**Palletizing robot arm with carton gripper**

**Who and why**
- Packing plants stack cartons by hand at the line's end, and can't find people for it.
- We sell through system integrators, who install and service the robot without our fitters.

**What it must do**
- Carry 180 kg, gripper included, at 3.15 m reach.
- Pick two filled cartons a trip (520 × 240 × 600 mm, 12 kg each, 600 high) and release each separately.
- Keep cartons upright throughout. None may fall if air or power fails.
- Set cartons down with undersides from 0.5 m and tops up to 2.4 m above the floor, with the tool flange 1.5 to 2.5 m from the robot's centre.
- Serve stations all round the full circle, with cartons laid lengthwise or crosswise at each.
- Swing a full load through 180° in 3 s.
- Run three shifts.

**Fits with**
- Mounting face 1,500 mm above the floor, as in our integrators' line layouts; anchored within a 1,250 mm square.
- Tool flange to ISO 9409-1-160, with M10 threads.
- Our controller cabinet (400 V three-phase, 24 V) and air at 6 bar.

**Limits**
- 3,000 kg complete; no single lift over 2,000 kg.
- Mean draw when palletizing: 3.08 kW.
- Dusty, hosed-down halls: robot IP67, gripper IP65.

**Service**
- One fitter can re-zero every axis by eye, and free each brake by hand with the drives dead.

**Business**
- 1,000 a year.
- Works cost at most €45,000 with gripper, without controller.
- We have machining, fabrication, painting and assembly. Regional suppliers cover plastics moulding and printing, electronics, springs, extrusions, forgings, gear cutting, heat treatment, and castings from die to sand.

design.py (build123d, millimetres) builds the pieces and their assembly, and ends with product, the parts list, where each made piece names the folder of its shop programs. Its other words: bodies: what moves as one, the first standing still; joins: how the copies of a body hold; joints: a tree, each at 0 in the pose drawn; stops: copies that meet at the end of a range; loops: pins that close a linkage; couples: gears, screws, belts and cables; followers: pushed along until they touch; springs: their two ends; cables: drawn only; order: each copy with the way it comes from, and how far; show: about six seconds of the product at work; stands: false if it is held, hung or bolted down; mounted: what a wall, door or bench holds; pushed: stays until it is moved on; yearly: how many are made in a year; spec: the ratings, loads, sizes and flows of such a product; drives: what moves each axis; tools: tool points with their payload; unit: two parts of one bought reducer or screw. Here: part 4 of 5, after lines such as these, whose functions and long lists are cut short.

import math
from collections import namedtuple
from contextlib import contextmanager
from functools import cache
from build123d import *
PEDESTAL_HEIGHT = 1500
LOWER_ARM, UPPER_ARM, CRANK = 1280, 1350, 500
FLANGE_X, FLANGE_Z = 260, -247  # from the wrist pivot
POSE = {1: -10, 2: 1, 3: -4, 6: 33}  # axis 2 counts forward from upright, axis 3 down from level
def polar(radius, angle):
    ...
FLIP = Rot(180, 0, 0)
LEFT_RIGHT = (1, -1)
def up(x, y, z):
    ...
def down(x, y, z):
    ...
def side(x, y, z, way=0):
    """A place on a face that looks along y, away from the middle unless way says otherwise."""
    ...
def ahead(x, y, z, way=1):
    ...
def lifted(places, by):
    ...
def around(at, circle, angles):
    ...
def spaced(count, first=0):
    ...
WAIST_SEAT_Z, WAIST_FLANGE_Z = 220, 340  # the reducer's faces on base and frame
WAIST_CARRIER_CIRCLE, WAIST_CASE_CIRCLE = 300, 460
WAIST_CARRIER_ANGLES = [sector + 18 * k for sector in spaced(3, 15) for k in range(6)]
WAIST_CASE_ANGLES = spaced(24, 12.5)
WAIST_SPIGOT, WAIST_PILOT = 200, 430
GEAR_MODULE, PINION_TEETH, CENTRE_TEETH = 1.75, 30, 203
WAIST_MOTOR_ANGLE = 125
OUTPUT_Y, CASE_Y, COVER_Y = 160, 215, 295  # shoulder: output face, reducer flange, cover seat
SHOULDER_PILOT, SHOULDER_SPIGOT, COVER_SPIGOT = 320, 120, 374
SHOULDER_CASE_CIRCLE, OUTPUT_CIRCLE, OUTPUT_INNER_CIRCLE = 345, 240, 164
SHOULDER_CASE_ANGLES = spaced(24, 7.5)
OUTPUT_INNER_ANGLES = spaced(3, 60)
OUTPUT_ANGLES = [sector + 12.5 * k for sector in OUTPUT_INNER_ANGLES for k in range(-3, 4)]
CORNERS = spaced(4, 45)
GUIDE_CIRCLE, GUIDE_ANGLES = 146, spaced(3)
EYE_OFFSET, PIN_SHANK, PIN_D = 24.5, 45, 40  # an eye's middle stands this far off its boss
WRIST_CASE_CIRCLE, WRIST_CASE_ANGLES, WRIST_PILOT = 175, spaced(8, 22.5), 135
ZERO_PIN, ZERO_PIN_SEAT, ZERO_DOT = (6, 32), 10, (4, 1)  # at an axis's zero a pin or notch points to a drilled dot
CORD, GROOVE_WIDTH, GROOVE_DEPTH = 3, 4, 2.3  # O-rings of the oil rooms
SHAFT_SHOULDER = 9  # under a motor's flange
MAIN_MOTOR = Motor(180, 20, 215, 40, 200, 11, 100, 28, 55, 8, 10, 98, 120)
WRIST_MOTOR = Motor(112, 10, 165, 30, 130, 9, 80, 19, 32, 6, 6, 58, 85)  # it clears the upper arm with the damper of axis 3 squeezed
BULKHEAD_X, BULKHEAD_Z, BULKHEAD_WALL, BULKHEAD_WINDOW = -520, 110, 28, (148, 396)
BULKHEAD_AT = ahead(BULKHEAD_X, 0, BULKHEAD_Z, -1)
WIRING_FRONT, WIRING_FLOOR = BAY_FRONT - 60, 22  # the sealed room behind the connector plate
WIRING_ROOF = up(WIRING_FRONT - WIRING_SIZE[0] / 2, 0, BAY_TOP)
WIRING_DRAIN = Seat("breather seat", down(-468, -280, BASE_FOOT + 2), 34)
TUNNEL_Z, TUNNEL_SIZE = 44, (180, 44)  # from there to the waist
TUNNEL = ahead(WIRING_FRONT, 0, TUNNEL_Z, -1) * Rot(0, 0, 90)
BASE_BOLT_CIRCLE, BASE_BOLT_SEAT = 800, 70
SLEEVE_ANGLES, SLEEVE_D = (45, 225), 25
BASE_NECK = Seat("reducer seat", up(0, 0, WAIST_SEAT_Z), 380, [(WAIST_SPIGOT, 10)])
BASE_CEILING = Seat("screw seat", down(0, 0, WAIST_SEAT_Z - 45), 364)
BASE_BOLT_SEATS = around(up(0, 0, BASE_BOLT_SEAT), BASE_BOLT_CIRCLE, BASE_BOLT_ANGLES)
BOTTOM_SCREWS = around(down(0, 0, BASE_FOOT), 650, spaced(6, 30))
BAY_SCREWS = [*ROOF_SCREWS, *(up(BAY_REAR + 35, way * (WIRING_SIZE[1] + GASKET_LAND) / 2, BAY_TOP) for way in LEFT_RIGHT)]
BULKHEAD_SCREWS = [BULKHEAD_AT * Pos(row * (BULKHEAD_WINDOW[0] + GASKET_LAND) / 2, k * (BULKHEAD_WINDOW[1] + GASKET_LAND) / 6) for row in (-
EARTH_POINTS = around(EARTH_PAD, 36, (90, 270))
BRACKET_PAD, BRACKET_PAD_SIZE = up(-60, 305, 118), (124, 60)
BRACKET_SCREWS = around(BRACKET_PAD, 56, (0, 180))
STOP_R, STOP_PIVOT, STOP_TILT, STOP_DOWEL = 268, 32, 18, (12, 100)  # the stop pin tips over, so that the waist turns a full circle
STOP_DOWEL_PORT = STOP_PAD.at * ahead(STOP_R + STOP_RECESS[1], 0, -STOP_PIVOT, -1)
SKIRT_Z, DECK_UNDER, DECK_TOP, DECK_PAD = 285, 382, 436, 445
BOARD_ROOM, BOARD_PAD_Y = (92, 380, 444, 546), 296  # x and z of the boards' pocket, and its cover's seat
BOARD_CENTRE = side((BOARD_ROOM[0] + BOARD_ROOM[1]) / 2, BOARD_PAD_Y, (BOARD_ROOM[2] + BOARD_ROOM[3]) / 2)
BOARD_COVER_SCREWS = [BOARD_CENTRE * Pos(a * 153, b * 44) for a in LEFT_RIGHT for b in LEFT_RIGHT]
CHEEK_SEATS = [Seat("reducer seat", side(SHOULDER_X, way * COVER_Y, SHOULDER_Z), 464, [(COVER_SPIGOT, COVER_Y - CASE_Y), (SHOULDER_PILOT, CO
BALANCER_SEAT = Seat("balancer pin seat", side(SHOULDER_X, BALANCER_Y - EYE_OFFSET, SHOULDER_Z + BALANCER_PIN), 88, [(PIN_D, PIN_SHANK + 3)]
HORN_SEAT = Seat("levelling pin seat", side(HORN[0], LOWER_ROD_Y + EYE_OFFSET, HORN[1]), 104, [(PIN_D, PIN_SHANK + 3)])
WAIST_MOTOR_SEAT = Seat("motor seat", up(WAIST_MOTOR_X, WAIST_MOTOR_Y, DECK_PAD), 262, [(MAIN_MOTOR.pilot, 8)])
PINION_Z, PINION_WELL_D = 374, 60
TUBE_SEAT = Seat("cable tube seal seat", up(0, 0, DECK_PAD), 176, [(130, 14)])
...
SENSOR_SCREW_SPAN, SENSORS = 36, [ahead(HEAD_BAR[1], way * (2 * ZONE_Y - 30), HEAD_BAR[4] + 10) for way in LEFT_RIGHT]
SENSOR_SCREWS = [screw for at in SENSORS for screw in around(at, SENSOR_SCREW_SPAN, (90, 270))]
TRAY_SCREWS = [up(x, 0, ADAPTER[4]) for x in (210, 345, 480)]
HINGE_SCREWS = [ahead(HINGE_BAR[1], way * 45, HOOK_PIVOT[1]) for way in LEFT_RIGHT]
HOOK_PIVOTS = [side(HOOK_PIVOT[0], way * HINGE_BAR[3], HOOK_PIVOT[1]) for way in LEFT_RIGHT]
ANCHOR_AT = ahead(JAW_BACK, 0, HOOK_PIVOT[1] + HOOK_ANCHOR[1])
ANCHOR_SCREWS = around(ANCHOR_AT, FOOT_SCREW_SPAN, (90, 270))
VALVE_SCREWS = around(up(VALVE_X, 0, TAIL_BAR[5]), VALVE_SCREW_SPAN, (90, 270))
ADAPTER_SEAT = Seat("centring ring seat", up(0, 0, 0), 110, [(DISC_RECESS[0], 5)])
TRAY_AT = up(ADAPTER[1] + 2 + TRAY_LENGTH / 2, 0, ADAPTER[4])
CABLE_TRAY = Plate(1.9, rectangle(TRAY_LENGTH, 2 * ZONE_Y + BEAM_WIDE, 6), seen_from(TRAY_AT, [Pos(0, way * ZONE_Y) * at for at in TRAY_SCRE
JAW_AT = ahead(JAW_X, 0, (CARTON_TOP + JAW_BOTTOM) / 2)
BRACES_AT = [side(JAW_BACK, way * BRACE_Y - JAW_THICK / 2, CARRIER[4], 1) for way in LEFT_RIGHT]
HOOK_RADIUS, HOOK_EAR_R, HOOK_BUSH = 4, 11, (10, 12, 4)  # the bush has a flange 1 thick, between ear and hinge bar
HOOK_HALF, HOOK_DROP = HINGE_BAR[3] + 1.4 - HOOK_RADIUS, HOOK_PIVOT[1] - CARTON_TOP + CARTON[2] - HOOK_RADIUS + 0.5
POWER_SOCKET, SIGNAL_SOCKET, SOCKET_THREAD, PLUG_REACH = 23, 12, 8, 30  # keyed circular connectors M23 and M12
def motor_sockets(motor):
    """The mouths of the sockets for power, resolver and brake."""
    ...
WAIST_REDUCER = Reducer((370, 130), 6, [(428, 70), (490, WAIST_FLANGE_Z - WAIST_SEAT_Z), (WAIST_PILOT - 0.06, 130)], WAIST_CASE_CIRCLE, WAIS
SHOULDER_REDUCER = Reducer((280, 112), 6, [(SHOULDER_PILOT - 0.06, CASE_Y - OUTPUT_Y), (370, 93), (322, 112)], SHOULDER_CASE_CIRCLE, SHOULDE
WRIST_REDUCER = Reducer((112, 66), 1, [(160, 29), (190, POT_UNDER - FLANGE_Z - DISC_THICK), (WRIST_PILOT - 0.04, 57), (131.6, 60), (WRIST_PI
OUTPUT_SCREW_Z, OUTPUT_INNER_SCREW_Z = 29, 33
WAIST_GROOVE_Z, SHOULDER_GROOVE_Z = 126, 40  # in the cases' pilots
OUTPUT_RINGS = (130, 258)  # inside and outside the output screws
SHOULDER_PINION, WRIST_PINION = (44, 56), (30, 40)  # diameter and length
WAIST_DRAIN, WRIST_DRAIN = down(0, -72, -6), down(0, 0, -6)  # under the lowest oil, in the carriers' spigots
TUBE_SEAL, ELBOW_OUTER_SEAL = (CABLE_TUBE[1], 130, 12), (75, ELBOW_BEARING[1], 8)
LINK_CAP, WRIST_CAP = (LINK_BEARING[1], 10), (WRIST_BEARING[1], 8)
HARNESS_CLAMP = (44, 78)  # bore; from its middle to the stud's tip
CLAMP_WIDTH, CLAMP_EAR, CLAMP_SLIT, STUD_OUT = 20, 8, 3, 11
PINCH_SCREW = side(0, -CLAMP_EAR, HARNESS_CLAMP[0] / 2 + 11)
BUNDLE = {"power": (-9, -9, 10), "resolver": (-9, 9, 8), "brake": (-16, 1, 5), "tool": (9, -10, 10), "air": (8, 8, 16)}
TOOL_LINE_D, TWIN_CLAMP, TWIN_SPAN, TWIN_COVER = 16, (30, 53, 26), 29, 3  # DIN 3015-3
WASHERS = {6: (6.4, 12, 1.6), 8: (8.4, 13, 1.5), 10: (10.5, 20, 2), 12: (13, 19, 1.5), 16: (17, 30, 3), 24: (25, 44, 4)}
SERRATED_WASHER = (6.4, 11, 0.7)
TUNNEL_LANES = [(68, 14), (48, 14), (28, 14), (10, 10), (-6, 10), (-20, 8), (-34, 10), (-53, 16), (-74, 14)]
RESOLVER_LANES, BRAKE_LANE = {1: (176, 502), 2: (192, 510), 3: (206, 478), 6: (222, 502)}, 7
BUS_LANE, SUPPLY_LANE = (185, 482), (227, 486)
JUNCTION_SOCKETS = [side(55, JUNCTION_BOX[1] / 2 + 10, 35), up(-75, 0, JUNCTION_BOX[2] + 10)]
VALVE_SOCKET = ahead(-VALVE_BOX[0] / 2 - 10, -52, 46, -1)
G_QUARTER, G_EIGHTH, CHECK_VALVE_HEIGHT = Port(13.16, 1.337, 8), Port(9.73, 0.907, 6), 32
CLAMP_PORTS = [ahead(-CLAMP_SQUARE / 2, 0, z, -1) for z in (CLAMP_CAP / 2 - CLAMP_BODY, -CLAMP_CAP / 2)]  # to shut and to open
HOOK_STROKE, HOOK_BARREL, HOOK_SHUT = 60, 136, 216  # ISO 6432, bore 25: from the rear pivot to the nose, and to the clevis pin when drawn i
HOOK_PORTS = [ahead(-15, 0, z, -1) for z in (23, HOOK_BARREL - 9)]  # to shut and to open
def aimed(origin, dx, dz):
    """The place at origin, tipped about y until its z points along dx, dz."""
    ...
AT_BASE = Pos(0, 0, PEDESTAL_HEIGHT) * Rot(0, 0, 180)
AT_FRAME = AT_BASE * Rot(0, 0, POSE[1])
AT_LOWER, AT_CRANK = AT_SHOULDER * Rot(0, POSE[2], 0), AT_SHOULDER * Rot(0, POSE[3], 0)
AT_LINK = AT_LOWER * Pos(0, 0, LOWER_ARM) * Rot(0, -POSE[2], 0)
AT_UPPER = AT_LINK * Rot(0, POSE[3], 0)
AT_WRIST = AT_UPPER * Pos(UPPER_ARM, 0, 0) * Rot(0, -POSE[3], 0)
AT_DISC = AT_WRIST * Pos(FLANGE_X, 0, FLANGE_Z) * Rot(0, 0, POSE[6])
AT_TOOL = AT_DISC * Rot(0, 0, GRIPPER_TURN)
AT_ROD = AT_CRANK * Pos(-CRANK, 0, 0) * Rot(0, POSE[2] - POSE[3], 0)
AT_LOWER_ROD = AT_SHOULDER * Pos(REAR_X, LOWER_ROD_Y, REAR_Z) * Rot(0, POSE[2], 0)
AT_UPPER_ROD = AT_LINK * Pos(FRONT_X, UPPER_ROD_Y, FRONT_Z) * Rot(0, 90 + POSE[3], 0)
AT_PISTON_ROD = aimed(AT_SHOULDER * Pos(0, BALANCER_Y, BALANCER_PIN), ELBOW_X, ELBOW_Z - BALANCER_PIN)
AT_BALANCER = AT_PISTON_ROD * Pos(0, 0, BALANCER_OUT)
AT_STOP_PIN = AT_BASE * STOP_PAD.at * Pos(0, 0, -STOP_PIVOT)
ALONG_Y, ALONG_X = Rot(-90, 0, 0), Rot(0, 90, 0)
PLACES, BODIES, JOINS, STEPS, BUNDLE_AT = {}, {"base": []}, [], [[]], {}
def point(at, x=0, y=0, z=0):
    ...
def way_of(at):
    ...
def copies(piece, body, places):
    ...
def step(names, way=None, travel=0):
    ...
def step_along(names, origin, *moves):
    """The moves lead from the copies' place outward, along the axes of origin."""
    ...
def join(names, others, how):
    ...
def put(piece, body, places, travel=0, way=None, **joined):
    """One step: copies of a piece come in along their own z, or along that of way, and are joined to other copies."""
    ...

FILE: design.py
@contextmanager
def group(name, way, travel=0, moves=()):
    STEPS.append([])
    yield
    steps = STEPS.pop()
    STEPS[-1].append({"group": name, "steps": steps})
    if moves:
        step_along([f"@{name}"], way, *moves)
    else:
        step([f"@{name}"], way, travel)


def on(origin, places):
    return [origin * at for at in places]


LOCKED_SCREWS = [(5, 20), (5, 25), (6, 12), (6, 20), (6, 25), (8, 16), (8, 20), (8, 35), (8, 45), (10, 25), (10, 30), (10, 40), (10, 70), (14, 25), (20, 50)]  # they turn or shake


def screw(size, length, body, places, washer=False, depth=0, kind=""):
    """Cap screws on their seats, which lie depth below the outside."""
    kind = kind or ("Thread lock screw" if (size, length) in LOCKED_SCREWS else "Screw")
    if washer:
        put(f"Washer M{size}", body, places, depth + 20)
        places = lifted(places, WASHERS[size][2])
    return put(f"{kind} M{size}x{length}", body, places, depth + length + 20)


def bearing(name, halves, bodies, at, travel, housing, way=None):
    parts = [copies(f"{name} {half}", body, at)[0] for half, body in zip(halves, bodies)]
    step(parts, at if way is None else way, travel)
    join(parts[:1], housing, "press")
    return parts[-1:]


RINGS, CUP_AND_CONE = ("outer ring", "inner ring"), ("cup", "cone")


def fit_face_ring(bore, body, at):
    put(f"O ring {bore}", body, at * down(0, 0, GROOVE_DEPTH / 2), 90)


def fit_motor(kind, axis, body, at, pinion, screw_seat, pinion_at=Pos(), turn=0):
    """screw_seat: how far under the flange the centre screw bears on the keyed pinion."""
    motor, size = (MAIN_MOTOR, (10, 40)) if kind == "Main" else (WRIST_MOTOR, (8, 25))
    rotor, spun_at = f"axis {axis} rotor", at * Rot(0, 0, turn)
    with group(f"axis {axis} motor", at, 150):
        parts = {part: copies(f"{kind} motor {part}", body, at)[0] for part in ("housing", "stator", "brake", "resolver", "cap")}
        parts["rotor"], = copies(f"{kind} motor rotor", rotor, spun_at)
        step(list(parts.values()))
        parts["pinion"], = put(pinion, rotor, spun_at * pinion_at, 80, at * FLIP)
        if axis == 1:
            put("Pinion washer", rotor, spun_at * down(0, 0, -screw_seat), 30)
            screw_seat += PINION_WASHER[2]
        screw(motor.tap, 25, rotor, [spun_at * down(0, 0, -screw_seat)])
        fit_face_ring(motor.pilot + 10, body, at)
    screw(*size, body, around(at * Pos(0, 0, motor.flange), motor.circle, CORNERS), True, motor.length + motor.cap, "Painted screw")
    for piece, socket in zip(("Motor power plug", "Resolver plug", "Brake plug"), motor_sockets(motor)):
        put(piece, body, at * socket, 20)
    return parts


def fit_dampers(body, places, piece="Damper"):
    for at in places:
        step(copies(f"{piece} stud", body, at) + copies(piece, body, at), at, 30)


def weld_eye(body, at, to, travel=60):
    """An eye whose neck points along the place's z."""
    return put("Rod eye", body, at * Rot(0, -90, 0) * Rot(90, 0, 0), travel, at * FLIP, weld=to)


def open_pin(body, boss, pin):
    put("Eye seal", body, boss * Pos(0, 0, 4), 60, press=pin)
    put("Support washer", body, boss * Pos(0, 0, PIN_COLLAR), 60)


def fit_pin(body, boss, casting):
    open_pin(body, boss, put("Eye pin", body, boss * Pos(0, 0, -PIN_SHANK), 60, press=casting))


def fit_rod(piece, body, origin, length, way):
    with group(body, way, 80):
        rod = put(piece, body, origin * Pos(0, 0, EYE_NECK))
        return [weld_eye(body, at, rod) for at in (origin, origin * down(0, 0, length))]


def close_clamp(body, middle, nut, insert, at_insert):
    """nut: how far under the ring's middle the stud's nut bears."""
    clamp = put("Harness clamp", body, middle)
    put("Clamp nut", body, middle * Pos(0, 0, -nut), 50, middle * FLIP)
    put(insert, body, at_insert, 40, middle * ALONG_X, clamp=clamp)
    screw(5, 20, body, [middle * PINCH_SCREW])


def fit_harness_clamp(body, origin, seat, wall, turn, *moves):
    """The clamp comes in on the harness, and its stud goes out through the wall, where a lock nut holds it on the seat."""
    inside = HARNESS_CLAMP[1] - STUD_OUT
    BUNDLE_AT[body] = middle = origin * seat * down(0, 0, -inside) * Rot(0, 0, turn)
    with group(f"{body} clamp", origin, moves=moves):
        close_clamp(body, middle, inside - wall, "Harness insert", middle)
    put("Clamp lock nut", body, origin * seat, 20)


def fit_standing_clamp(name, body, seat, depth, insert):
    """A harness clamp whose stud goes so deep into the seat and is locked by a nut; gives the place of its insert."""
    middle = seat * Pos(0, 0, HARNESS_CLAMP[1] - depth)
    with group(name, seat, 30):
        close_clamp(body, middle, HARNESS_CLAMP[1] - depth, insert, at_insert := middle * Rot(90, 0, 0))
    return at_insert


def fit_gasket(piece, body, origin, at, screws, travel):
    """Gives the lift of the cover that lies on the gasket's washers."""
    put(piece, body, origin * at, travel)
    put("Washer M6", body, on(origin, screws), travel)
    return Pos(0, 0, WASHERS[6][2])


def fit_earth(at):
    for piece, z in (("Serrated washer", 0), ("Earth lug", SERRATED_WASHER[2]), ("Button screw", SERRATED_WASHER[2] + 1)):
        put(piece, "base", at * Pos(0, 0, z), 60)


def close_pin(body, boss, eye_body, eye):
    inner = PIN_COLLAR + SUPPORT_WASHER[2]
    outer = inner + NEEDLE_RING[2]
    bearing("Needle bearing", ("sleeve", *RINGS), (eye_body, eye_body, body), boss * Pos(0, 0, inner), 60, eye)
    put("Support washer", body, boss * Pos(0, 0, outer), 30)
    put("Lock nut KM8", body, boss * Pos(0, 0, outer + SUPPORT_WASHER[2]), 30)


# pedestal: fillet welds all round
floor_plate = put("Floor plate", "base", Pos())
column = put("Column", "base", Pos(0, 0, FLOOR_THICK), 50, weld=floor_plate)
top_plate = put("Top plate", "base", AT_BASE * Pos(0, 0, -TOP_THICK), 50, weld=column)
for end_plate, end in ((floor_plate, up(0, 0, FLOOR_THICK)), (top_plate, down(0, 0, PEDESTAL_HEIGHT - TOP_THICK))):
    for angle in spaced(8):
        spoke = end * Rot(0, 0, angle)
        put("Corner gusset" if angle in CORNERS else "Side gusset", "base", spoke * Pos(COLUMN_TUBE[0] / 2, GUSSET_THICK / 2) * Rot(90, 0, 0), 500, spoke * ALONG_X, weld=column + end_plate)

# base, waist reducer and frame
with group("base", AT_BASE, 100):
    base = put("Base", "base", AT_BASE)
    put("Guide sleeve", "base", around(AT_BASE * Pos(0, 0, -18), BASE_BOLT_CIRCLE, SLEEVE_ANGLES), 40, AT_BASE * FLIP, press=base)
    stop_pin = put("Stop pin", "stop pin", AT_STOP_PIN * Rot(-STOP_TILT, 0, 0) * Pos(0, 0, -STOP_PIN_TAIL), 100, AT_BASE)
    put("Stop pin dowel", "base", AT_STOP_PIN * ahead(STOP_DOWEL[1] / 2, 0, 0, -1), 180, press=base)
    put("Screw plug", "base", AT_BASE * STOP_DOWEL_PORT, 30)
    at_waist = AT_FRAME * Pos(0, 0, WAIST_SEAT_Z)
    with group("frame", AT_BASE, 100):
        frame = put("Frame", "frame", AT_FRAME)
        waist_carrier = copies("Waist reducer carrier", "base", AT_BASE * BASE_NECK.at)
        centre_gear = copies("Waist reducer centre gear", "centre gear", at_waist * Rot(0, 0, WAIST_MOTOR_ANGLE))
        with group("waist reducer", AT_BASE * FLIP, 250):
            step(waist_carrier + copies("Waist reducer case", "frame", at_waist) + centre_gear)
            put(f"O ring {WAIST_PILOT - 5}", "frame", at_waist * Pos(0, 0, WAIST_GROOVE_Z), 120)
        screw(12, 70, "frame", around(at_waist * down(0, 0, WAIST_REDUCER.case[0][1]), WAIST_CASE_CIRCLE, [-a for a in WAIST_CASE_ANGLES]), True, 80)
    screw(16, 70, "base", around(AT_BASE * BASE_CEILING.at, WAIST_CARRIER_CIRCLE, [-a for a in WAIST_CARRIER_ANGLES]), True, 200)
    put("Drain nipple", "base", at_drain := AT_BASE * BASE_NECK.at * WAIST_DRAIN, 240)
    put("Breather", "base", AT_BASE * WIRING_DRAIN.at, 30)
    put("Bottom plate", "base", AT_BASE * BOTTOM_PLATE_AT, 40)
    put("Button screw", "base", on(AT_BASE, lifted(BOTTOM_SCREWS, SHEET)), 40)
for at in on(AT_BASE, BASE_BOLT_SEATS):
    put("Washer M24", "base", at, 160)
    put("Base bolt", "base", at * Pos(0, 0, WASHERS[24][2]), 160)
put("Tunnel grommet", "base", AT_BASE * TUNNEL, 60, press=base)
at_bulkhead = AT_BASE * BULKHEAD_AT * fit_gasket("Connector gasket", "base", AT_BASE, BULKHEAD_AT, BULKHEAD_SCREWS, 230)
EARTH_LUGS = [*on(AT_BASE, EARTH_POINTS), at_bulkhead * down(*PLATE_EARTH, 0) * Rot(0, 0, 180)]
for at in EARTH_LUGS[:2]:
    fit_earth(at)
with group("connector plate", at_bulkhead, 230):
    put("Connector plate", "base", at_bulkhead)
    fit_earth(EARTH_LUGS[2])
    for piece, spot in (("Air inlet", (0, AIR_INLET_Y)), ("Drain outlet", DRAIN_OUTLET)):
        put(piece, "base", at_bulkhead * Pos(*spot, BULKHEAD_THICK), 40)
        put(f"{piece} nut", "base", at_bulkhead * down(*spot, 0), 40)
put("Long button screw", "base", on(AT_BASE, lifted(BULKHEAD_SCREWS, WASHERS[6][2] + BULKHEAD_THICK)), 230)
for kind, y in zip(("Power", "Signal"), CONNECTORS_Y):
    at_socket = at_bulkhead * Pos(0, y, BULKHEAD_THICK)
    step(copies(f"{kind} connector", "base", at_socket) + copies(f"{kind} connector hood", "base", at_socket), at_socket, 230)
    screw(4, 8, "base", [at_socket * Pos(*p, 4) for p in grid(0, 0, *CONNECTOR_SCREWS)], depth=200)
put("Bay cover", "base", AT_BASE * BAY_COVER_AT * fit_gasket("Bay gasket", "base", AT_BASE, WIRING_ROOF, BAY_SCREWS, 30), 30)
put("Button screw", "base", on(AT_BASE, lifted(BAY_SCREWS, WASHERS[6][2] + SHEET)), 30)

# axis 1
put("Waist seal", "frame", AT_FRAME * TUBE_SEAT.at * Pos(0, 0, -14), 40, press=frame)
put("Cable guide", "frame", AT_FRAME * TUBE_SEAT.at * Rot(0, 0, 60), 30)
screw(6, 20, "frame", around(AT_FRAME * TUBE_SEAT.at * Pos(0, 0, 8), GUIDE_CIRCLE, spaced(3, 60)), True)
put("Oil plug", "frame", on(AT_FRAME, FRAME_PLUGS), 30)
put("Screw plug", "frame", AT_FRAME * CALIBRATION_BOSS, 30)
fit_dampers("frame", [AT_FRAME * CRANK_POST.at])
fit_dampers("frame", [AT_FRAME * FRONT_POST.at], "Wide damper")
BUNDLE_AT["frame"] = fit_standing_clamp("deck clamp", "frame", AT_FRAME * DECK_CLAMP, 12, "Harness insert")
MOTOR_AT = {1: AT_FRAME * WAIST_MOTOR_SEAT.at * Rot(0, 0, 90), 6: AT_WRIST * WRIST_MOTOR_SEAT.at * Rot(0, 0, 90),
            **{axis: AT_FRAME * seat.at * COVER_MOTOR_SEAT.at * Rot(0, 0, 90 * way) for axis, seat, way in zip((2, 3), CHEEK_SEATS, LEFT_RIGHT)}}
MOTORS = {1: fit_motor("Main", 1, "frame", MOTOR_AT[1], "Waist pinion", DECK_PAD - PINION_Z - WAIST_PINION.inside[0][1], Pos(0, 0, PINION_Z - DECK_PAD), WAIST_MOTOR_ANGLE + 90 + 180 / PINION_TEETH)}

# lower arm with its crank, then axes 2 and 3
with group("lower arm", AT_FRAME * Rot(0, -12, 0), 600):  # lowered at a slant, between the two damper lugs
    lower_arm = put("Lower arm", "lower arm", AT_LOWER)
    left_seat, right_seat = (AT_LOWER * seat.at * Pos(0, 0, CRANK_FLOAT - seat.bores[0][1]) for seat in FOOT_SEATS)
    for at in lifted(ARM_ZERO_PINS, -ZERO_PIN_SEAT):
        put("Zero pin", "lower arm", AT_LOWER * at, 30, press=lower_arm)
    crank_rings = bearing("Crank bearing", RINGS, ("lower arm", "crank"), right_seat, 60, [])
    with group("crank", right_seat, 330):
        crank = put("Crank", "crank", AT_CRANK)
        journal = put("Crank journal", "crank", AT_CRANK * side(0, JOURNAL_TIP_Y, 0, 1), 240, press=crank)
    put("Spacer sleeve", "crank", right_seat * FLIP, 220)
    crank_rings += bearing("Crank bearing", RINGS, ("lower arm", "crank"), left_seat, 60, [])
    join(crank_rings, journal, "press")
    put("Cable guide", "lower arm", AT_LOWER * FOOT_GUIDE, 30)
    screw(6, 20, "lower arm", around(AT_LOWER * FOOT_GUIDE * Pos(0, 0, 8), GUIDE_CIRCLE, GUIDE_ANGLES), True)
    fit_dampers("lower arm", on(AT_LOWER, ARM_DAMPERS[:2]))
    fit_dampers("lower arm", on(AT_LOWER, ARM_DAMPERS[2:]), "Long damper")
    fit_harness_clamp("lower arm", AT_LOWER, LOWER_CLAMP_SEATS[0], LOWER_BOSS, 90, (0, -60, 0), (0, 0, 600))
    put("Notch guard", "lower arm", AT_LOWER * CABLE_NOTCH, 50, glue=lower_arm)
at_lug = AT_FRAME * CRANK_LUG
step_along(copies("Damper stud", "frame", at_lug) + copies("Damper", "frame", at_lug), AT_FRAME, 20 * CRANK_LUG.z_axis.direction, (-700, 0, 0))
CARRIERS = {}
for axis, seat, body, at_output in zip((2, 3), CHEEK_SEATS, ("lower arm", "crank"), (AT_LOWER * FOOT_SEATS[0].at, AT_CRANK * CRANK_SEATS[0].at)):
    at_cover = AT_FRAME * seat.at
    at_case = at_cover * Pos(0, 0, OUTPUT_Y - COVER_Y)
    CARRIERS[axis], = copies("Shoulder reducer carrier", body, at_output)
    with group(f"axis {axis} reducer", at_case, 180):
        step([CARRIERS[axis], *copies("Shoulder reducer case", "frame", at_case)])
        put(f"O ring {SHOULDER_PILOT - 5}", "frame", at_case * down(0, 0, SHOULDER_GROOVE_Z), 60)
        for bore in OUTPUT_RINGS:
            fit_face_ring(bore, body, at_output)
    screw(12, 60, "frame", around(at_case * Pos(0, 0, SHOULDER_REDUCER.case[1][1]), SHOULDER_CASE_CIRCLE, SHOULDER_CASE_ANGLES), True, 45)
    screw(12, 50, body, around(at_output * Pos(0, 0, OUTPUT_SCREW_Z), OUTPUT_CIRCLE, OUTPUT_ANGLES), depth=110)
    screw(16, 60, body, around(at_output * Pos(0, 0, OUTPUT_INNER_SCREW_Z), OUTPUT_INNER_CIRCLE, OUTPUT_INNER_ANGLES), depth=110)
    put("Cover O ring", "frame", at_cover * Pos(0, 0, COVER_GROOVE[2] / 2), 20)
    put("Shoulder cover", "frame", at_cover, 40)
    screw(8, 35, "frame", on(at_cover, COVER_SCREW_SEATS), kind="Painted screw")
    put("Oil plug", "frame", [at_cover * port.at for port in COVER_PLUG_SEATS], 30)
    MOTORS[axis] = fit_motor("Main", axis, "frame", MOTOR_AT[axis], "Shoulder reducer pinion", SHAFT_SHOULDER + SHOULDER_PINION[1])

# elbow
upper_arm = put("Upper arm", "upper arm", AT_UPPER, 300, AT_LOWER)
(clamp_x, clamp_z, _), (slot_x, slot_z) = UPPER_CLAMPS[0], ARM_SLOTS[1]
fit_harness_clamp("upper arm", AT_UPPER, UPPER_CLAMP_SEATS[0], UPPER_BOSS, 0, (0, -35, 0), (slot_x - clamp_x, 0, slot_z - clamp_z), (0, -160, 0))
for at in HARNESS_WINDOWS:
    put("Window guard", "upper arm", AT_UPPER * at, 40, glue=upper_arm)
ELBOW_SHAFTS = {}
for way, piece in zip(LEFT_RIGHT, ("Balancer shaft", "Link shaft")):
    at_elbow = AT_UPPER * side(0, 0, 0, way)
    ELBOW_SHAFTS[way] = put(piece, "upper arm", at_elbow * Pos(0, 0, ELBOW_TIP_Y), 140, press=upper_arm)
    put("Thread lock set screw", "upper arm", AT_UPPER * down(0, way * ELBOW_LOCK_Y, -ELBOW_GROOVE[1] / 2 - 20), 40)
    put("Elbow inner seal", "lower arm", at_elbow * Pos(0, 0, EAR_IN + 3), 260, press=lower_arm)
    bearing("Elbow bearing", CUP_AND_CONE, ("lower arm", "upper arm"), at_elbow * Pos(0, 0, ELBOW_BEARING_Y), 250, lower_arm)
    put("Elbow spacer", "upper arm", at_elbow * Pos(0, 0, ELBOW_NUT_Y - ELBOW_SPACER_LENGTH), 220)
    put("Elbow outer seal", "lower arm", at_elbow * Pos(0, 0, EAR_OUT - ELBOW_OUTER_SEAL[2] - 1), 220, press=lower_arm)
    put("Lock nut KM12", "upper arm", at_elbow * Pos(0, 0, ELBOW_NUT_Y), 220)

# parallel rod
with group("parallel rod", AT_ROD * Rot(0, -90, 0), 200):
    parallel_rod = put("Parallel rod", "parallel rod", AT_ROD)
    for seat, body in zip(ROD_SEATS, ("crank", "upper arm")):
        bearing("Rod bearing", RINGS, ("parallel rod", body), AT_ROD * seat.at * Pos(0, 0, -seat.bores[0][1]), 70, parallel_rod)
for origin, body, fork in ((AT_CRANK, "crank", crank), (AT_UPPER, "upper arm", upper_arm)):
    put("Rod shaft", body, origin * side(-CRANK, ROD_SHAFT_TIP, 0, -1), 240, press=fork)
    at_bush = origin * side(-CRANK, ROD_BEARING[2] / 2, 0)
    put("Thrust bush", body, at_bush, 80)
    put("Cover washer", body, at_washer := at_bush * Pos(0, 0, THRUST_BUSH.outside[0][1]), 20)
    put("Thread lock countersunk screw", body, at_washer * Pos(0, 0, COVER_WASHER.outside[0][1]), 40)

# wrist and axis 6
with group("wrist", AT_WRIST * ALONG_X, 200):
    wrist = put("Wrist housing", "wrist", AT_WRIST)
    fit_pin("wrist", AT_WRIST * TOWER_SEAT.at, wrist)
    at_case = AT_WRIST * Pos(FLANGE_X, 0, FLANGE_Z + DISC_THICK)
    with group("wrist reducer", at_case * FLIP, 60):
        CARRIERS[6], = copies("Wrist reducer carrier", "tool", AT_DISC * Pos(0, 0, DISC_THICK))
        step([CARRIERS[6], *copies("Wrist reducer case", "wrist", at_case)])
        put("Wrist O ring", "wrist", at_case * Pos(0, 0, 58.5), 30)
        put("Wrist oil plug", "tool", AT_DISC * Pos(0, 0, DISC_THICK) * WRIST_DRAIN, 30)
    screw(8, 40, "wrist", around(at_case * down(0, 0, WRIST_REDUCER.case[0][1]), WRIST_CASE_CIRCLE, WRIST_CASE_ANGLES), True, 30)
    tool_disc = put("Tool disc", "tool", AT_DISC, 30, AT_DISC * FLIP)
    screw(14, 25, "tool", on(AT_DISC, DISC_SCREW_SEATS), depth=25)
    MOTORS[6] = fit_motor("Wrist", 6, "wrist", MOTOR_AT[6], "Wrist reducer pinion", SHAFT_SHOULDER + WRIST_PINION[1])
    for seat in WRIST_PLUG_SEATS:
        put("Wrist oil plug", "wrist", AT_WRIST * seat.at, 30)
    fit_harness_clamp("wrist", AT_WRIST, WRIST_CLAMP_SEAT, WRIST_SIDE_OUT - WRIST_SIDE_IN, 35, (0, -60, 0), (0, 0, 200))
    put("Zero mark plate", "wrist", AT_WRIST * ZERO_PLATE, 20)
    screw(4, 8, "wrist", on(AT_WRIST, lifted(ZERO_PLATE_SCREWS, ZERO_MARK_PLATE.thickness)))
for way in LEFT_RIGHT:
    at_pivot = AT_WRIST * side(0, 0, 0, way)
    put("Wrist shaft", "upper arm", at_pivot * Pos(0, 0, WRIST_TIP_Y), 140, press=upper_arm)
    put("Wrist seal", "wrist", at_pivot * Pos(0, 0, WRIST_EAR_IN + 1), 90, press=wrist)
    bearing("Wrist bearing", CUP_AND_CONE, ("wrist", "upper arm"), at_pivot * down(0, 0, WRIST_RING_Y), 80, wrist, at_pivot)
    put("Wrist circlip", "wrist", at_pivot * Pos(0, 0, WRIST_RING_Y), 60)
    bearing("Wrist bearing", CUP_AND_CONE, ("wrist", "upper arm"), at_pivot * Pos(0, 0, WRIST_NUT_Y - WRIST_BEARING[2]), 60, wrist)
    put("Lock nut KM8", "upper arm", at_pivot * Pos(0, 0, WRIST_NUT_Y), 40)
    put("Wrist cap", "wrist", at_pivot * Pos(0, 0, WRIST_EAR_OUT - WRIST_CAP[1]), 20, press=wrist)

# elbow link and levelling rods
at_elbow, at_tower, at_horn = AT_LINK * side(0, 0, 0, -1), AT_WRIST * TOWER_SEAT.at, AT_FRAME * HORN_SEAT.at
at_front, at_rear = (AT_LINK * seat.at for seat in LINK_SEATS[1::2])
put("Link support ring", "upper arm", at_elbow * Pos(0, 0, LINK_RING_Y), 140)
with group("elbow link", at_elbow, 160):
    link = put("Elbow link", "link", AT_LINK)
    bearing("Link bearing", CUP_AND_CONE, ("link", "upper arm"), at_elbow * down(0, 0, -LINK_SHOULDERS[0]), 50, link)
    put("Link seal", "link", AT_LINK * LINK_SEATS[0].at * Pos(0, 0, -LINK_SEAL[2] - 2), 30, press=link)
    fit_pin("link", at_front, link)
    fit_pin("link", at_rear, link)
    eyes = fit_rod("Upper levelling rod", "upper rod", AT_UPPER_ROD, UPPER_ARM, at_front)
    close_pin("link", at_front, "upper rod", eyes[0])
close_pin("wrist", at_tower, "upper rod", eyes[1])
bearing("Link bearing", CUP_AND_CONE, ("link", "upper arm"), at_elbow * Pos(0, 0, -LINK_SHOULDERS[1]), 70, link)
put("Lock nut KM10", "upper arm", at_elbow * Pos(0, 0, LINK_NUT_Y), 40)
put("Link cap", "link", at_elbow * Pos(0, 0, -LINK_HUB_OUT - LINK_CAP[1]), 20, press=link)
fit_pin("frame", at_horn, frame)
eyes = fit_rod("Lower levelling rod", "lower rod", AT_LOWER_ROD, LOWER_ARM, at_rear)
close_pin("frame", at_horn, "lower rod", eyes[0])
close_pin("link", at_rear, "lower rod", eyes[1])

# balancer: closed in a press, with the springs loaded
at_foot, at_head = AT_FRAME * BALANCER_SEAT.at, AT_UPPER * side(0, BALANCER_BOSS_Y, 0)
fit_pin("frame", at_foot, frame)
open_pin("upper arm", at_head, ELBOW_SHAFTS[1])
SPRINGS = []
with group("balancer", at_foot, 150):
    piston_rod = put("Piston rod", "piston rod", AT_PISTON_ROD * Pos(0, 0, EYE_NECK + PLUG_HEAD))
    foot_plug = put("Piston rod plug", "piston rod", AT_PISTON_ROD * down(0, 0, EYE_NECK + PLUG_LENGTH), 50, weld=piston_rod)
    put("Piston rod plug", "piston rod", AT_PISTON_ROD * Pos(0, 0, PISTON_Z - GUIDE_HUB - PLUG_LENGTH), 50, weld=piston_rod)
    foot_eye = weld_eye("piston rod", AT_PISTON_ROD, foot_plug)
    with group("balancer cover", AT_BALANCER, 620):
        cover = put("Balancer cover", "balancer", AT_BALANCER * Pos(0, 0, COVER_BOTTOM))
        for piece, z in (("Guide ring", GUIDE_RING_Z), ("Guide snap ring", GUIDE_RING_Z - SNAP_WIRE / 2)):
            put(piece, "balancer", AT_BALANCER * Pos(0, 0, COVER_BOTTOM + z), 50, AT_BALANCER * FLIP)
    for z, bodies in ((SPRING_SEAT, ("balancer", "spring guide")), (PISTON_Z - OUTER_FITTED, ("spring guide", "piston rod"))):
        if bodies[0] == "spring guide":
            spring_guide = put("Spring guide", "spring guide", AT_PISTON_ROD * Pos(0, 0, z - GUIDE_PLATE - GUIDE_HUB), 330)
        for piece, above, length in (("Inner spring", 2 * SPRING_STEP, INNER_FITTED), ("Middle spring", SPRING_STEP, MIDDLE_FITTED), ("Outer spring", 0, OUTER_FITTED)):
            name, = put(piece, "piston rod", at_spring := AT_PISTON_ROD * Pos(0, 0, z + above), 600)
            SPRINGS.append({"copy": name, "from": [bodies[0], point(at_spring)], "to": [bodies[1], point(at_spring, z=length)]})
    at_piston = AT_PISTON_ROD * Pos(0, 0, PISTON_Z - PISTON_SEAT)
    piston = put("Spring piston", "piston rod", at_piston, 50)
    screw(20, 50, "piston rod", [at_piston * Pos(0, 0, PISTON.inside[0][1])], depth=20)
    put("Piston band", "piston rod", at_piston * Pos(0, 0, PISTON_BAND_Z), 30, snap=piston)  # it is slit, and springs over the rim into its groove
    with group("balancer housing", AT_BALANCER, 660):
        shell = put("Balancer barrel", "balancer", AT_BALANCER * Pos(0, 0, BARREL_BOTTOM), weld=cover)
        lid = put("Balancer lid", "balancer", at_lid := AT_BALANCER * Pos(0, 0, LID_UNDER), 30, weld=shell)
close_pin("frame", at_foot, "piston rod", foot_eye)
close_pin("upper arm", at_head, "balancer", lid)
put("Lid plug", "balancer", at_lid * LID_HOLES[0].at, 130)  # in place of the unloading screw

# boards, zero mark and hose mast
put("Lead grommet", "frame", AT_FRAME * LEAD_WINDOW, 140, press=frame)
put("Battery pack", "frame", AT_FRAME * BATTERY_SEAT, 120)
screw(4, 8, "frame", on(AT_FRAME, lifted(BATTERY_SCREWS, 2)), depth=100)
at_boards = AT_FRAME * BOARD_CENTRE * fit_gasket("Board gasket", "frame", AT_FRAME, BOARD_CENTRE, BOARD_COVER_SCREWS, 20)
BOARD_AT = {board: at_boards * down(board.x, board.y, BULKHEAD_THICK - STANDOFF_LENGTH) for board in (MEASUREMENT_BOARD, BRAKE_BOARD)}
with group("boards", at_boards, 200):
    board_cover = put("Board cover", "frame", at_boards)
    put("Standoff", "frame", [at_boards * down(x, y, BULKHEAD_THICK) for x, y in STANDOFFS], 20, at_boards, press=board_cover)  # their hexagon heads clinch into the sheet
    put("Brake button", "frame", [at_boards * Pos(BUTTON_X + x, BUTTON_Y, BULKHEAD_THICK) for x, _ in BUTTONS], 30)
    put("Button nut", "frame", [at_boards * down(BUTTON_X + x, BUTTON_Y, 0) for x, _ in BUTTONS], 30)
    put("Button guard", "frame", at_guard := at_boards * Pos(BUTTON_X, BUTTON_Y, BULKHEAD_THICK), 20)
    screw(3, 12, "frame", around(at_guard * Pos(0, 0, BUTTON_GUARD.thickness), GUARD_SCREW_SPAN, (0, 180)))
    for piece, board in (("Measurement board", MEASUREMENT_BOARD), ("Brake release board", BRAKE_BOARD)):
        put(piece, "frame", BOARD_AT[board], 30)
        screw(3, 8, "frame", [BOARD_AT[board] * Pos(x, y, BOARD_THICK) for x, y in board_holes(board)])
put("Long button screw", "frame", on(AT_FRAME, lifted(BOARD_COVER_SCREWS, WASHERS[6][2] + BULKHEAD_THICK)), 30)
bracket = put("Zero mark bracket", "base", AT_BASE * BRACKET_PAD, 120, AT_BASE * ALONG_Y)
screw(8, 16, "base", on(AT_BASE, lifted(BRACKET_SCREWS, ZERO_BRACKET.thickness)))
put("Zero pin", "base", AT_BASE * BRACKET_PAD * BLADE_PIN_HOLE[0].at * Pos(0, 0, -ZERO_PIN[1]), 50, press=bracket)
at_mast = AT_WRIST * MAST_AT
with group("hose mast", at_mast * FLIP, 250):
    mast = put("Hose mast", "wrist", at_mast)
    put("Hose hanger", "wrist", [at_mast * MAST_SHELF * down(x, y, MAST_THICK) for x, y in HANGERS], 20, weld=mast)
    at_mast_clamp = fit_standing_clamp("mast clamp", "wrist", at_mast * Pos(*MAST_CLAMP_AT, MAST_THICK), MAST_THICK, "Hose insert")
    put("Junction box", "wrist", at_box := at_mast * down(*JUNCTION_AT, 0), 20)
    screw(4, 8, "wrist", [at_box * Pos(*p, 2) for p in grid(0, 0, *JUNCTION_SCREWS)], depth=70)
    for at in JUNCTION_SOCKETS:
        put("Tool plug", "wrist", at_box * at, 20)
screw(8, 16, "wrist", on(AT_WRIST, lifted(MAST_SCREWS, MAST_THICK)))


def joint(name, parent, child, at, span=None, kind="hinge", **more):
    return {"name": name, "type": kind, "on": parent, "moves": child, "at": point(at), "axis": way_of(at), **({"range": list(span)} if span else {}), **more}


def loop(first, second, at):
    return {"between": [first, second], "at": point(at), "axis": way_of(at)}


GRIPPER_JOINTS, GRIPPER_LOOPS, GRIPPER_DRIVES, GRIPPER_STOPS, ZONES = [], [], [], [], []

with group("gripper", AT_TOOL * FLIP, 40):
    adapter = put("Adapter plate", "tool", AT_TOOL)
    put("Centring ring", "tool", AT_TOOL * Pos(0, 0, -ADAPTER_SEAT.bores[0][1]), 20)
    put("Flange dowel", "tool", AT_DISC * Pos(DISC_CIRCLE / 2, 0, -14), 30, press=adapter)
    put("Head bar", "tool", AT_TOOL, 20, AT_TOOL * FLIP)
    screw(10, 30, "tool", on(AT_TOOL, HEAD_SCREWS))
    put("Carton sensor", "tool", on(AT_TOOL, SENSORS), 20)
    screw(4, 8, "tool", on(AT_TOOL, lifted(SENSOR_SCREWS, 2)), depth=30)
    for zone, way, drawn_back, swung in ((1, -1, 0, 0), (2, 1, CLAMP_OUT, HOOK_SWING)):
        at_zone = AT_TOOL * Pos(0, way * ZONE_Y)
        at_jaw = at_zone * Pos(drawn_back, 0)
        jaw, hook, hook_cylinder, hook_rod = (f"{name} {zone}" for name in ("jaw", "hook", "hook cylinder", "hook rod"))
        put("Gripper beam", "tool", at_zone, 60, at_zone * FLIP)
        screw(10, 30, "tool", on(at_zone, BEAM_SCREWS))
        put("Fixed jaw panel", "tool", at_zone, 20, at_zone * PANEL_SCREWS[0])
        screw(8, 20, "tool", on(at_zone, PANEL_SCREWS))
        screw(10, 70, "tool", [at_zone * TIE_SCREW])
        put("Profile rail", "tool", at_zone * down(RAIL_X, 0, BEAM_UNDER), 20)
        screw(5, 20, "tool", on(at_zone, RAIL_SCREWS))
        for x in CARRIAGES_X:
            put("Rail carriage", jaw, at_jaw * down(x, 0, BEAM_UNDER), RAIL_LENGTH, at_zone * ALONG_X)
        put("Jaw carrier", jaw, at_jaw, 20, at_jaw * FLIP)
        screw(5, 20, jaw, on(at_jaw, CARRIAGE_SCREWS))
        with group(jaw, at_jaw * FLIP, 100):
            jaw_plate = put("Jaw plate", jaw, at_jaw * JAW_AT)
            put("Jaw brace", jaw, on(at_jaw, BRACES_AT), 20, at_jaw * ALONG_X, weld=jaw_plate)
            put("Rod coupling", jaw, at_jaw * COUPLING_AT, 170)
            screw(6, 20, jaw, on(at_jaw, lifted(COUPLING_SCREWS, COUPLING_FLANGE)))
        screw(5, 25, jaw, on(at_jaw, BRACE_SCREWS))
        at_cylinder = at_zone * ahead(CLAMP_X, 0, CLAMP_Z, -1)
        with group(f"clamp cylinder {zone}", at_zone * ALONG_X, 400):
            body, rod = copies("Clamp cylinder body", "tool", at_cylinder), copies("Clamp cylinder rod", jaw, at_cylinder * Pos(0, 0, CLAMP_OUT - drawn_back))
            step(body + rod)
            put("Clamp check valve", "tool", at_cylinder * CLAMP_PORTS[0], 20)
            put("Cylinder mount", "tool", at_zone, 20, at_zone * ALONG_X)
            screw(8, 35, "tool", on(at_zone, CYLINDER_SCREWS))
            put("Rod nut", jaw, at_jaw * COUPLING_AT * Pos(0, 0, COUPLING_LENGTH), 40, at_cylinder)
        screw(8, 35, "tool", on(at_zone, CYLINDER_PLATE_SCREWS))
        put("Hinge bar", jaw, at_jaw, 20, at_jaw * ALONG_X)
        screw(8, 35, jaw, on(at_jaw, HINGE_SCREWS), True)
        at_pivot = at_jaw * Pos(HOOK_PIVOT[0], 0, HOOK_PIVOT[1])
        at_hook = at_pivot * Rot(0, -swung, 0) * Pos(-HOOK_PIVOT[0], 0, -HOOK_PIVOT[1])
        pin_x, _, pin_z = (Rot(0, -swung, 0) * Pos(HOOK_PIN[0], 0, HOOK_PIN[1])).position
        reach = (pin_x - HOOK_ANCHOR[0], pin_z - HOOK_ANCHOR[1])
        at_anchor, out = aimed(at_pivot * Pos(HOOK_ANCHOR[0], 0, HOOK_ANCHOR[1]), *reach), math.hypot(*reach) - HOOK_SHUT
        with group(hook, at_jaw * ALONG_X, 80):
            hook_plate = put("Carton hook", hook, at_hook * HOOK_AT)
            put("Hook lug", hook, at_hook, 20, at_hook * ALONG_X, weld=hook_plate)
            for at in on(at_hook, lifted(HOOK_PIVOTS, HOOK_HALF + HOOK_RADIUS - HINGE_BAR[3])):
                put("Hook bush", hook, at, 20, at * FLIP, press=hook_plate)
        for at in on(at_jaw, HOOK_PIVOTS):
            put("Shoulder screw", jaw, at, 30)
        hook_drive = copies("Hook cylinder body", hook_cylinder, at_anchor) + copies("Hook cylinder rod", hook_rod, at_anchor * Pos(0, 0, out))
        step(copies("Hook cylinder foot", jaw, at_jaw * ANCHOR_AT) + hook_drive, at_jaw * ALONG_X, 80)
        screw(6, 12, jaw, on(at_jaw, lifted(ANCHOR_SCREWS, 4)))
        put("Hook check valve", hook_cylinder, at_anchor * HOOK_PORTS[0], 20)
        put("Clevis pin", hook_rod, at_pivot * side(pin_x, -10, pin_z, 1), 30, press=hook_drive[1:])  # the clevis's own pin is held by a spring clip
        shut, opened = CLAMP_OUT - CLAMP_STROKE - drawn_back, CLAMP_OUT - drawn_back
        GRIPPER_JOINTS += [joint(jaw, "tool", jaw, at_cylinder * FLIP, (shut, opened), "slide"),
                           joint(hook, jaw, hook, at_pivot * side(0, 0, 0, -1), (-swung, HOOK_SWING - swung)),
                           joint(hook_cylinder, jaw, hook_cylinder, at_anchor * ALONG_Y),
                           joint(hook_rod, hook_cylinder, hook_rod, at_anchor, (-out, HOOK_STROKE - out), "slide")]
        ZONES.append((zone, way, at_jaw, on(at_cylinder, CLAMP_PORTS), on(at_anchor, HOOK_PORTS)))
        GRIPPER_LOOPS.append(loop(hook_rod, hook, at_pivot * side(pin_x, 0, pin_z, 1)))
        GRIPPER_STOPS += [{"joint": jaw, "at": end, "between": rod + body} for end in (shut, opened)]
        GRIPPER_DRIVES += [{"joint": jaw, "by": body + rod, "rated": 990, "peak": 1178, "speed": 300}, {"joint": hook, "by": hook_drive, "rated": 6, "peak": 7, "speed": 200}]
    put("Tail bar", "tool", AT_TOOL, 20)
    screw(10, 40, "tool", [AT_TOOL * Pos(0, way * ZONE_Y) * at for at in TAIL_SCREWS for way in LEFT_RIGHT])
    put("Valve terminal", "tool", AT_TOOL * Pos(VALVE_X, 0, TAIL_BAR[5]), 20)
    screw(6, 12, "tool", on(AT_TOOL, lifted(VALVE_SCREWS, 3)), depth=70)
    put("Tool plug", "tool", at_valve_plug := PLACES["Valve terminal"][0] * VALVE_SOCKET, 20)
    put("Cable tray", "tool", AT_TOOL * TRAY_AT, 20)
    twin_clamps, tray_screws = (on(AT_TOOL * Pos(0, way * ZONE_Y), lifted(TRAY_SCREWS, CABLE_TRAY.thickness)) for way in (-1, 1))
    put("Thread lock tray screw", "tool", tray_screws, 30)
    for at in twin_clamps:
        step(copies("Twin clamp", "tool", at) + copies("Twin clamp cover", "tool", at), at, 20)
    screw(8, 45, "tool", lifted(twin_clamps, TWIN_CLAMP[2] + TWIN_COVER))
screw(10, 30, "tool", on(AT_TOOL, FLANGE_SCREWS))
# Hose and lead are tied side by side into one stiff bow before the wrist, above the gripper's top.
BOW_R, BOW_SLOPE, BOW_CLEAR = 95, 25, 148  # the last keeps it outside the zero mark plate
BOW = [AT_WRIST * Pos(FLANGE_X + BOW_CLEAR + BOW_R, -140, -70 - BOW_R * math.radians(angle) * math.tan(math.radians(BOW_SLOPE))) * Rot(0, 0, -angle) * Pos(BOW_R, 0) * Rot(90 + BOW_SLOPE, 0, 0)
       for angle in range(0, 151, 30)]
STEPS[-1].append({"put": copies("Cable tie", "wrist", BOW[1:5]), "in_place": "tied"})
put("Carton", "tool", AT_TOOL * Pos(FIXED_X, -ZONE_Y, CARTON_TOP), 300, AT_TOOL * side(0, 0, 0, -1))


# ---------------------------------------------------------------- harness
def route(body, origin, *points):
    return [[body, point(origin, *p)] for p in points]


def through_tunnel(start, lane):
    """From y and z on the connector plate through the grommet that grips each line."""
    y = TUNNEL_LANES[lane][0]
    return route("base", AT_BASE, (BULKHEAD_X + 16, *start), (-452, (start[0] + y) / 2, (start[1] + TUNNEL_Z) / 2), *((x, y, TUNNEL_Z) for x in (WIRING_FRONT - 10, WIRING_FRONT + 35, -170)))


def through_waist(start_y, lane, angle, radius=26):
    """Through the base's tunnel and up the hollow reducer."""
    x, y = polar(radius, angle)
    return [*through_tunnel((start_y, BULKHEAD_Z), lane), *route("base", AT_BASE, (x - 25, y, 110), (x, y, 200)), *route("frame", AT_FRAME, (x, y, 400), (x, y, 462))]


def bent(radius, *corners):
    """Points along a line that is bent to the radius at each corner."""
    line = FilletPolyline(*corners, radius=radius).wire()
    count = math.ceil(1.5 * line.length / radius)
    return [tuple(line @ (k / count)) for k in range(count + 1)]


def through_clamp(body, at, under=0, left=0):
    return route(body, at, *((way * (CLAMP_WIDTH / 2 + 6), -under, -left) for way in (-1, 0, 1)))


def through_arms(line):
    """From the deck up the lower arm, behind the elbow and along the upper arm to the wrist. A clamp on each link grips the line, so each joint keeps its own slack:
    the wave in the lower arm is the shoulder's, the arch in the upper arm's hump the elbow's, and the three loose turns after it the wrist's."""
    a, b, _ = BUNDLE[line]
    deck, lower, upper, last = (through_clamp(body, BUNDLE_AT[body], a, b) for body in ("frame", "lower arm", "upper arm", "wrist"))
    coil = [(x, b + y, 239 - x / 6 + z - a) for k in range(19) for x, (y, z) in [(435 + 32 * k, polar(30, -60 * k))]]
    return [*deck, *route("frame", AT_FRAME, (190, 35 + b, 515 - a)),
            *route("lower arm", AT_LOWER, (-5 + a, 35 + b, -205), (a, 35 + b, -160), (90 + a, 35 + b, -50), (60 + a, 35 + b, 110), (150 + a, 35 + b, 280), (20 + a, 35 + b, 440),
                   (135 + a, 35 + b, 600), (48 + a, 52 + b, 735)),
            *lower, *route("lower arm", AT_LOWER, (37 + a, 50 + b, 870), (15 + a, 12 + b, 1020), (-55 + a, b, 1115 + a)),
            *route("upper arm", AT_UPPER, (-170 + a, b, 25), (-180 + a, b, 160), (-90, b, 262 - a), (40 - a, b, 205 - a), (170, b, 130 - a), (300, 14 + b, 184 - a)),
            *upper, *route("upper arm", AT_UPPER, *coil, (1080, b, 58 - a), (1150 - a, b, 15 - a), (1205 - a, b, -60 - a), (1330, 30 + b, -92 - a)),
            *last, *route("wrist", AT_WRIST, (140 + a, 64 + b, 0 - a))]


def into_plug(body, at):
    return route(body, at, (0, 0, PLUG_REACH + 30), (0, 0, PLUG_REACH))


def into_motor(axis, lead):
    return into_plug("wrist" if axis == 6 else "frame", MOTOR_AT[axis] * motor_sockets(WRIST_MOTOR if axis == 6 else MAIN_MOTOR)[lead])


def from_socket(board, socket):
    return route("frame", BOARD_AT[board] * Pos(*socket), (0, 0, BOARD_THICK + 2), (0, 0, 28))


def service_loop(d, board, socket, start, layer):
    """From a board's socket to the far end of the pocket, and back to a start on its floor: the cover comes off by 250 with every plug in place."""
    plug = (AT_FRAME.inverse() * BOARD_AT[board] * Pos(*socket, BOARD_THICK + 2)).position
    rear, front, low, high = (limit + way * 12 for limit, way in zip(BOARD_ROOM, 2 * LEFT_RIGHT))
    far = front if board == MEASUREMENT_BOARD and socket != BATTERY_SOCKET else rear
    turn = [(far, layer, z) for z in ((high, low) if plug.Z > start[2] else (low, high))]
    return route("frame", AT_FRAME, *bent(3.2 * d, plug, (plug.X, layer, plug.Z), *turn, (start[0], layer, start[2]), start))


def from_board(d, board, socket, lane, layer):
    x, z = lane
    return service_loop(d, board, socket, (x, LEAD_WINDOW.position.Y, z), layer) + route("frame", AT_FRAME, (x, 180, z), (x, 162, z))


def to_motor(axis, line, board, socket):
    """From a board through the cheek to a motor; the brake lead stays next to the resolver lead."""
    (x, z), aside = RESOLVER_LANES[axis], BRAKE_LANE if line == "brake" else 0
    points = {1: [(120, 115, 520), (30, 140, 560), (14, 290, 565), (-60, 365, 620)],
              2: [(130, 100, 535), (30, 130, 520), (20, 285, 505), (110, 350, 458), (275, 440, 485), (312, 540, 585)],
              3: [(205, 40, 455), (225, -100, 490), (248, -220, 502), (250, -330, 502), (282, -500, 545)],
              6: [(175, 105, 503), (90, 106, 505), (48, 74, 518), (68, 38 - aside, 514)]}[axis]
    way = from_board(BUNDLE[line][2], board, socket, (x, z + aside), LOOP_LAYERS[axis] + aside / 2) + route("frame", AT_FRAME * Pos(0, 0, aside), *points)
    if axis == 6:
        way += through_arms(line) + route("wrist", AT_WRIST, (195, 165, 50 + aside))
    return way + into_motor(axis, 2 if aside else 1)


def cable(d, finish, *parts):
    return {"d": d, "finish": finish, "through": [place for part in parts for place in part]}


def round_bow(way):
    """Round the bow, outside (1) or inside (-1), and through the twin clamps along the gripper's beam."""
    return [*(place for at in BOW for place in route("wrist", at, (way * TOOL_LINE_D / 2, 0, 0))),
            *route("tool", AT_TOOL, *((x, way * 9 - BOW_CLEAR, z) for x, z in ((-105, 28), (0, 20))), (112, way * 12 - ZONE_Y - 10, 21)),
            *(place for at in twin_clamps for place in route("tool", at, *((x, way * TWIN_SPAN / 2, TWIN_CLAMP[2] / 2) for x in (-24, 0, 24))))]


def zone_hoses(zone, way, at_jaw, clamp_ports, hook_ports):
    """Each cylinder is shut through its check valve, which only pressure in the opening line lifts."""
    def ends(body, ports):
        return route(body, ports[0], (45, 0, CHECK_VALVE_HEIGHT / 2), (22, 0, CHECK_VALVE_HEIGHT / 2)), route(body, ports[1], (0, 0, 30), (0, 0, 0))

    hook = f"hook cylinder {zone}"
    for k, (end, x) in enumerate(zip(ends("tool", clamp_ports), (675, 600))):
        yield cable(6, GREY, route("tool", AT_TOOL, (VALVE_X - 40, way * (20 + 12 * k), 22), (655 - 12 * k, way * (24 + 12 * k), -20), (655 - 20 * k, way * 40, -170), (x, way * 85, -225)), end)
    for k, (end, z) in enumerate(zip(ends(hook, hook_ports), (-410, -485))):
        yield cable(6, GREY, route("tool", AT_TOOL, (VALVE_X - 40, way * 5, 30 + 12 * k), (615 - 12 * k, way * 6, -20), (600 - 12 * k, way * 10, -200)), route(f"jaw {zone}", at_jaw, (520, -way * 55, z)), end)
    for body, (shut, opening) in (("tool", clamp_ports), (hook, hook_ports)):
        yield cable(4, GREY, route(body, shut, (0, 0, CHECK_VALVE_HEIGHT), (18, 0, CHECK_VALVE_HEIGHT + 18)), route(body, opening, (-30, 0, 24), (0, 0, 4)))


# Supply rails, all from the controller's cabinet:
#   motor power, 3 x 400 V from four drive units: power connector, one lead and plug a motor. A main motor (6 mm2) takes 23 A at its lasting torque and 62 A for the
#     half second of a start; at 1.13 N m an ampere it makes 330 V at the waist's 4860 rpm. The wrist motor (1.5 mm2) takes 14 A at peak
#   brakes, 24 V 4 A in four switched lines: signal connector, brake supply lead, brake release board, one two-core lead a brake
#   brake release, 24 V 4 A in two cores of that lead: live only while the motor contactors are open, or fed from outside at the signal connector; a button lifts each brake
#   measurement, 24 V 0.2 A: signal connector, signal lead, measurement board, which excites the four resolvers with 5 V rms and reads them over screened pairs; with the 24 V off it pulses them from the 7.2 V battery
#   tool, 24 V 2 A and air at 6 bar: signal connector and air inlet, tool lead and hose, junction box, valve terminal, four cylinders and two carton sensors
# Protective earth goes from the power connector to a bare pad in the base, from there to the connector plate, and in each motor lead to that motor.
# The stop buttons and contactors are in the cabinet: they cut motor power and the four brake lines.
ORANGE, BLACK, BLUE, GREY, GREEN_YELLOW = "#f2660c paint", "black rubber", "#1f55b0 plastic", "#aab2b8 plastic", "#9bbf2a plastic"
LOOP_LAYERS = {1: 250, 2: 241, 3: 232, 6: 223, "bus": 255, "supply": 260, "battery": 268}  # y of each service loop in the boards' pocket
CABLES = [
    cable(5, GREEN_YELLOW, route("base", AT_BASE, (BULKHEAD_X + 14, 98, 122), (-480, 125, 160)), route("base", EARTH_LUGS[0], (45, 0, 4), (21, 0, 4))),
    cable(5, GREEN_YELLOW, route("base", EARTH_LUGS[1], (21, 0, 4), (45, 0, -2)), route("base", EARTH_LUGS[2], (38, 0, 50), (56, 0, 28), (42, 0, 6), (21, 0, 4))),
    cable(14, BLACK, through_tunnel((DRAIN_OUTLET[1], BULKHEAD_Z + DRAIN_OUTLET[0]), 8), route("base", at_drain, (-40, 0, 125), (0, 0, 50), (0, 0, 10))),  # drains the waist's oil
    cable(14, ORANGE, through_waist(85, 0, 130), route("frame", AT_FRAME, (-4, 70, 528), (3, 170, 540), (0, 290, 545), (-80, 375, 600)), into_motor(1, 0)),
    cable(14, ORANGE, through_waist(70, 1, 78), route("frame", AT_FRAME, (10, 80, 505), (10, 180, 495), (14, 290, 480), (110, 365, 440), (260, 450, 470), (284, 530, 570)), into_motor(2, 0)),
    cable(14, ORANGE, through_waist(54, 2, 285), route("frame", AT_FRAME, (50, -55, 515), (200, -110, 517), (262, -220, 517), (268, -330, 517), (310, -500, 550)), into_motor(3, 0)),
    cable(10, BLACK, through_waist(39, 3, 182), route("frame", AT_FRAME, (10, 10, 535)), through_arms("power"), route("wrist", AT_WRIST, (160, 125, 55), (200, 160, 76)), into_motor(6, 0)),
    cable(10, BLACK, through_waist(-50, 4, 27), route("frame", AT_FRAME, (60, 45, 500), (150, 90, 482)), from_board(10, MEASUREMENT_BOARD, BUS_SOCKET, BUS_LANE, LOOP_LAYERS["bus"])[::-1]),
    cable(8, BLACK, through_waist(-62, 5, 0, 0), route("frame", AT_FRAME, (45, 45, 515), (170, 85, 468)), from_board(8, BRAKE_BOARD, BRAKE_SUPPLY_SOCKET, SUPPLY_LANE, LOOP_LAYERS["supply"])[::-1]),
    *(cable(BUNDLE[line][2], BLACK if axis == 6 else ORANGE, to_motor(axis, line, board, socket))
      for line, board, sockets in (("resolver", MEASUREMENT_BOARD, RESOLVER_SOCKETS), ("brake", BRAKE_BOARD, BRAKE_SOCKETS)) for axis, socket in zip(POSE, sockets)),
    cable(10, BLACK, through_waist(-74, 6, 233), route("frame", AT_FRAME, (25, -8, 520)), through_arms("tool"),
          route("wrist", AT_WRIST, (180, 80, 70), (240, 85, 125), (320, 25, 125), (380, -50, 125), (405, -55, 170)), into_plug("wrist", at_box * JUNCTION_SOCKETS[0])),
    cable(16, BLUE, through_waist(AIR_INLET_Y, 7, 336), route("frame", AT_FRAME, (60, 12, 498)), through_arms("air"),
          route("wrist", AT_WRIST, (230, 125, 15), (300, 175, 100)), through_clamp("wrist", at_mast_clamp),
          route("wrist", AT_WRIST, (284, 185, 320), (320, 245, 360), (380, 275, 305), (406, 228, 220), (410, 150, 205))),
    cable(4, BLACK, service_loop(4, MEASUREMENT_BOARD, BATTERY_SOCKET, (290, 215, 490), LOOP_LAYERS["battery"])),
    *(cable(3, BLACK, route("frame", at_boards, (BUTTON_X + x, BUTTON_Y, -16), (BUTTON_X + x, BUTTON_Y - 6, -36)), from_socket(BRAKE_BOARD, (x, y))[::-1]) for x, y in BUTTON_SOCKETS),
    # from the junction box to the first twin clamp: 1.05 m each, of which 0.85 m are drawn round the wrist at either end of axis 6
    cable(TOOL_LINE_D, BLUE, route("wrist", AT_WRIST, (410, 100, 52), (422, 95, -2), (485, 65, -36), (570, -25, -36)), round_bow(-1),
          route("tool", AT_TOOL, (575, -112, 3), (630, -48, 24), (VALVE_X - 40, -22, 42))),
    cable(TOOL_LINE_D, GREY, into_plug("wrist", at_box * JUNCTION_SOCKETS[1])[::-1], route("wrist", AT_WRIST, (590, 55, 45), (610, -45, -22)), round_bow(1),
          route("tool", AT_TOOL, (578, -82, 28)), route("tool", at_valve_plug, (0, 0, PLUG_REACH + 6), (0, 0, PLUG_REACH))),
    *(hose for zone in ZONES for hose in zone_hoses(*zone)),
    *(cable(4, BLACK, route("tool", AT_TOOL * at, (0, 0, 32), (0, 0, 50)), route("tool", AT_TOOL, *((x, way * y, z) for x, y, z in ((40, 170, -40), (170, 156, -28), (320, 155, -25), (480, 155, -25), (600, 156, -18), (655, 130, 5), (VALVE_X - 40, 62, 22)))))
      for at, way in zip(SENSORS, LEFT_RIGHT)),
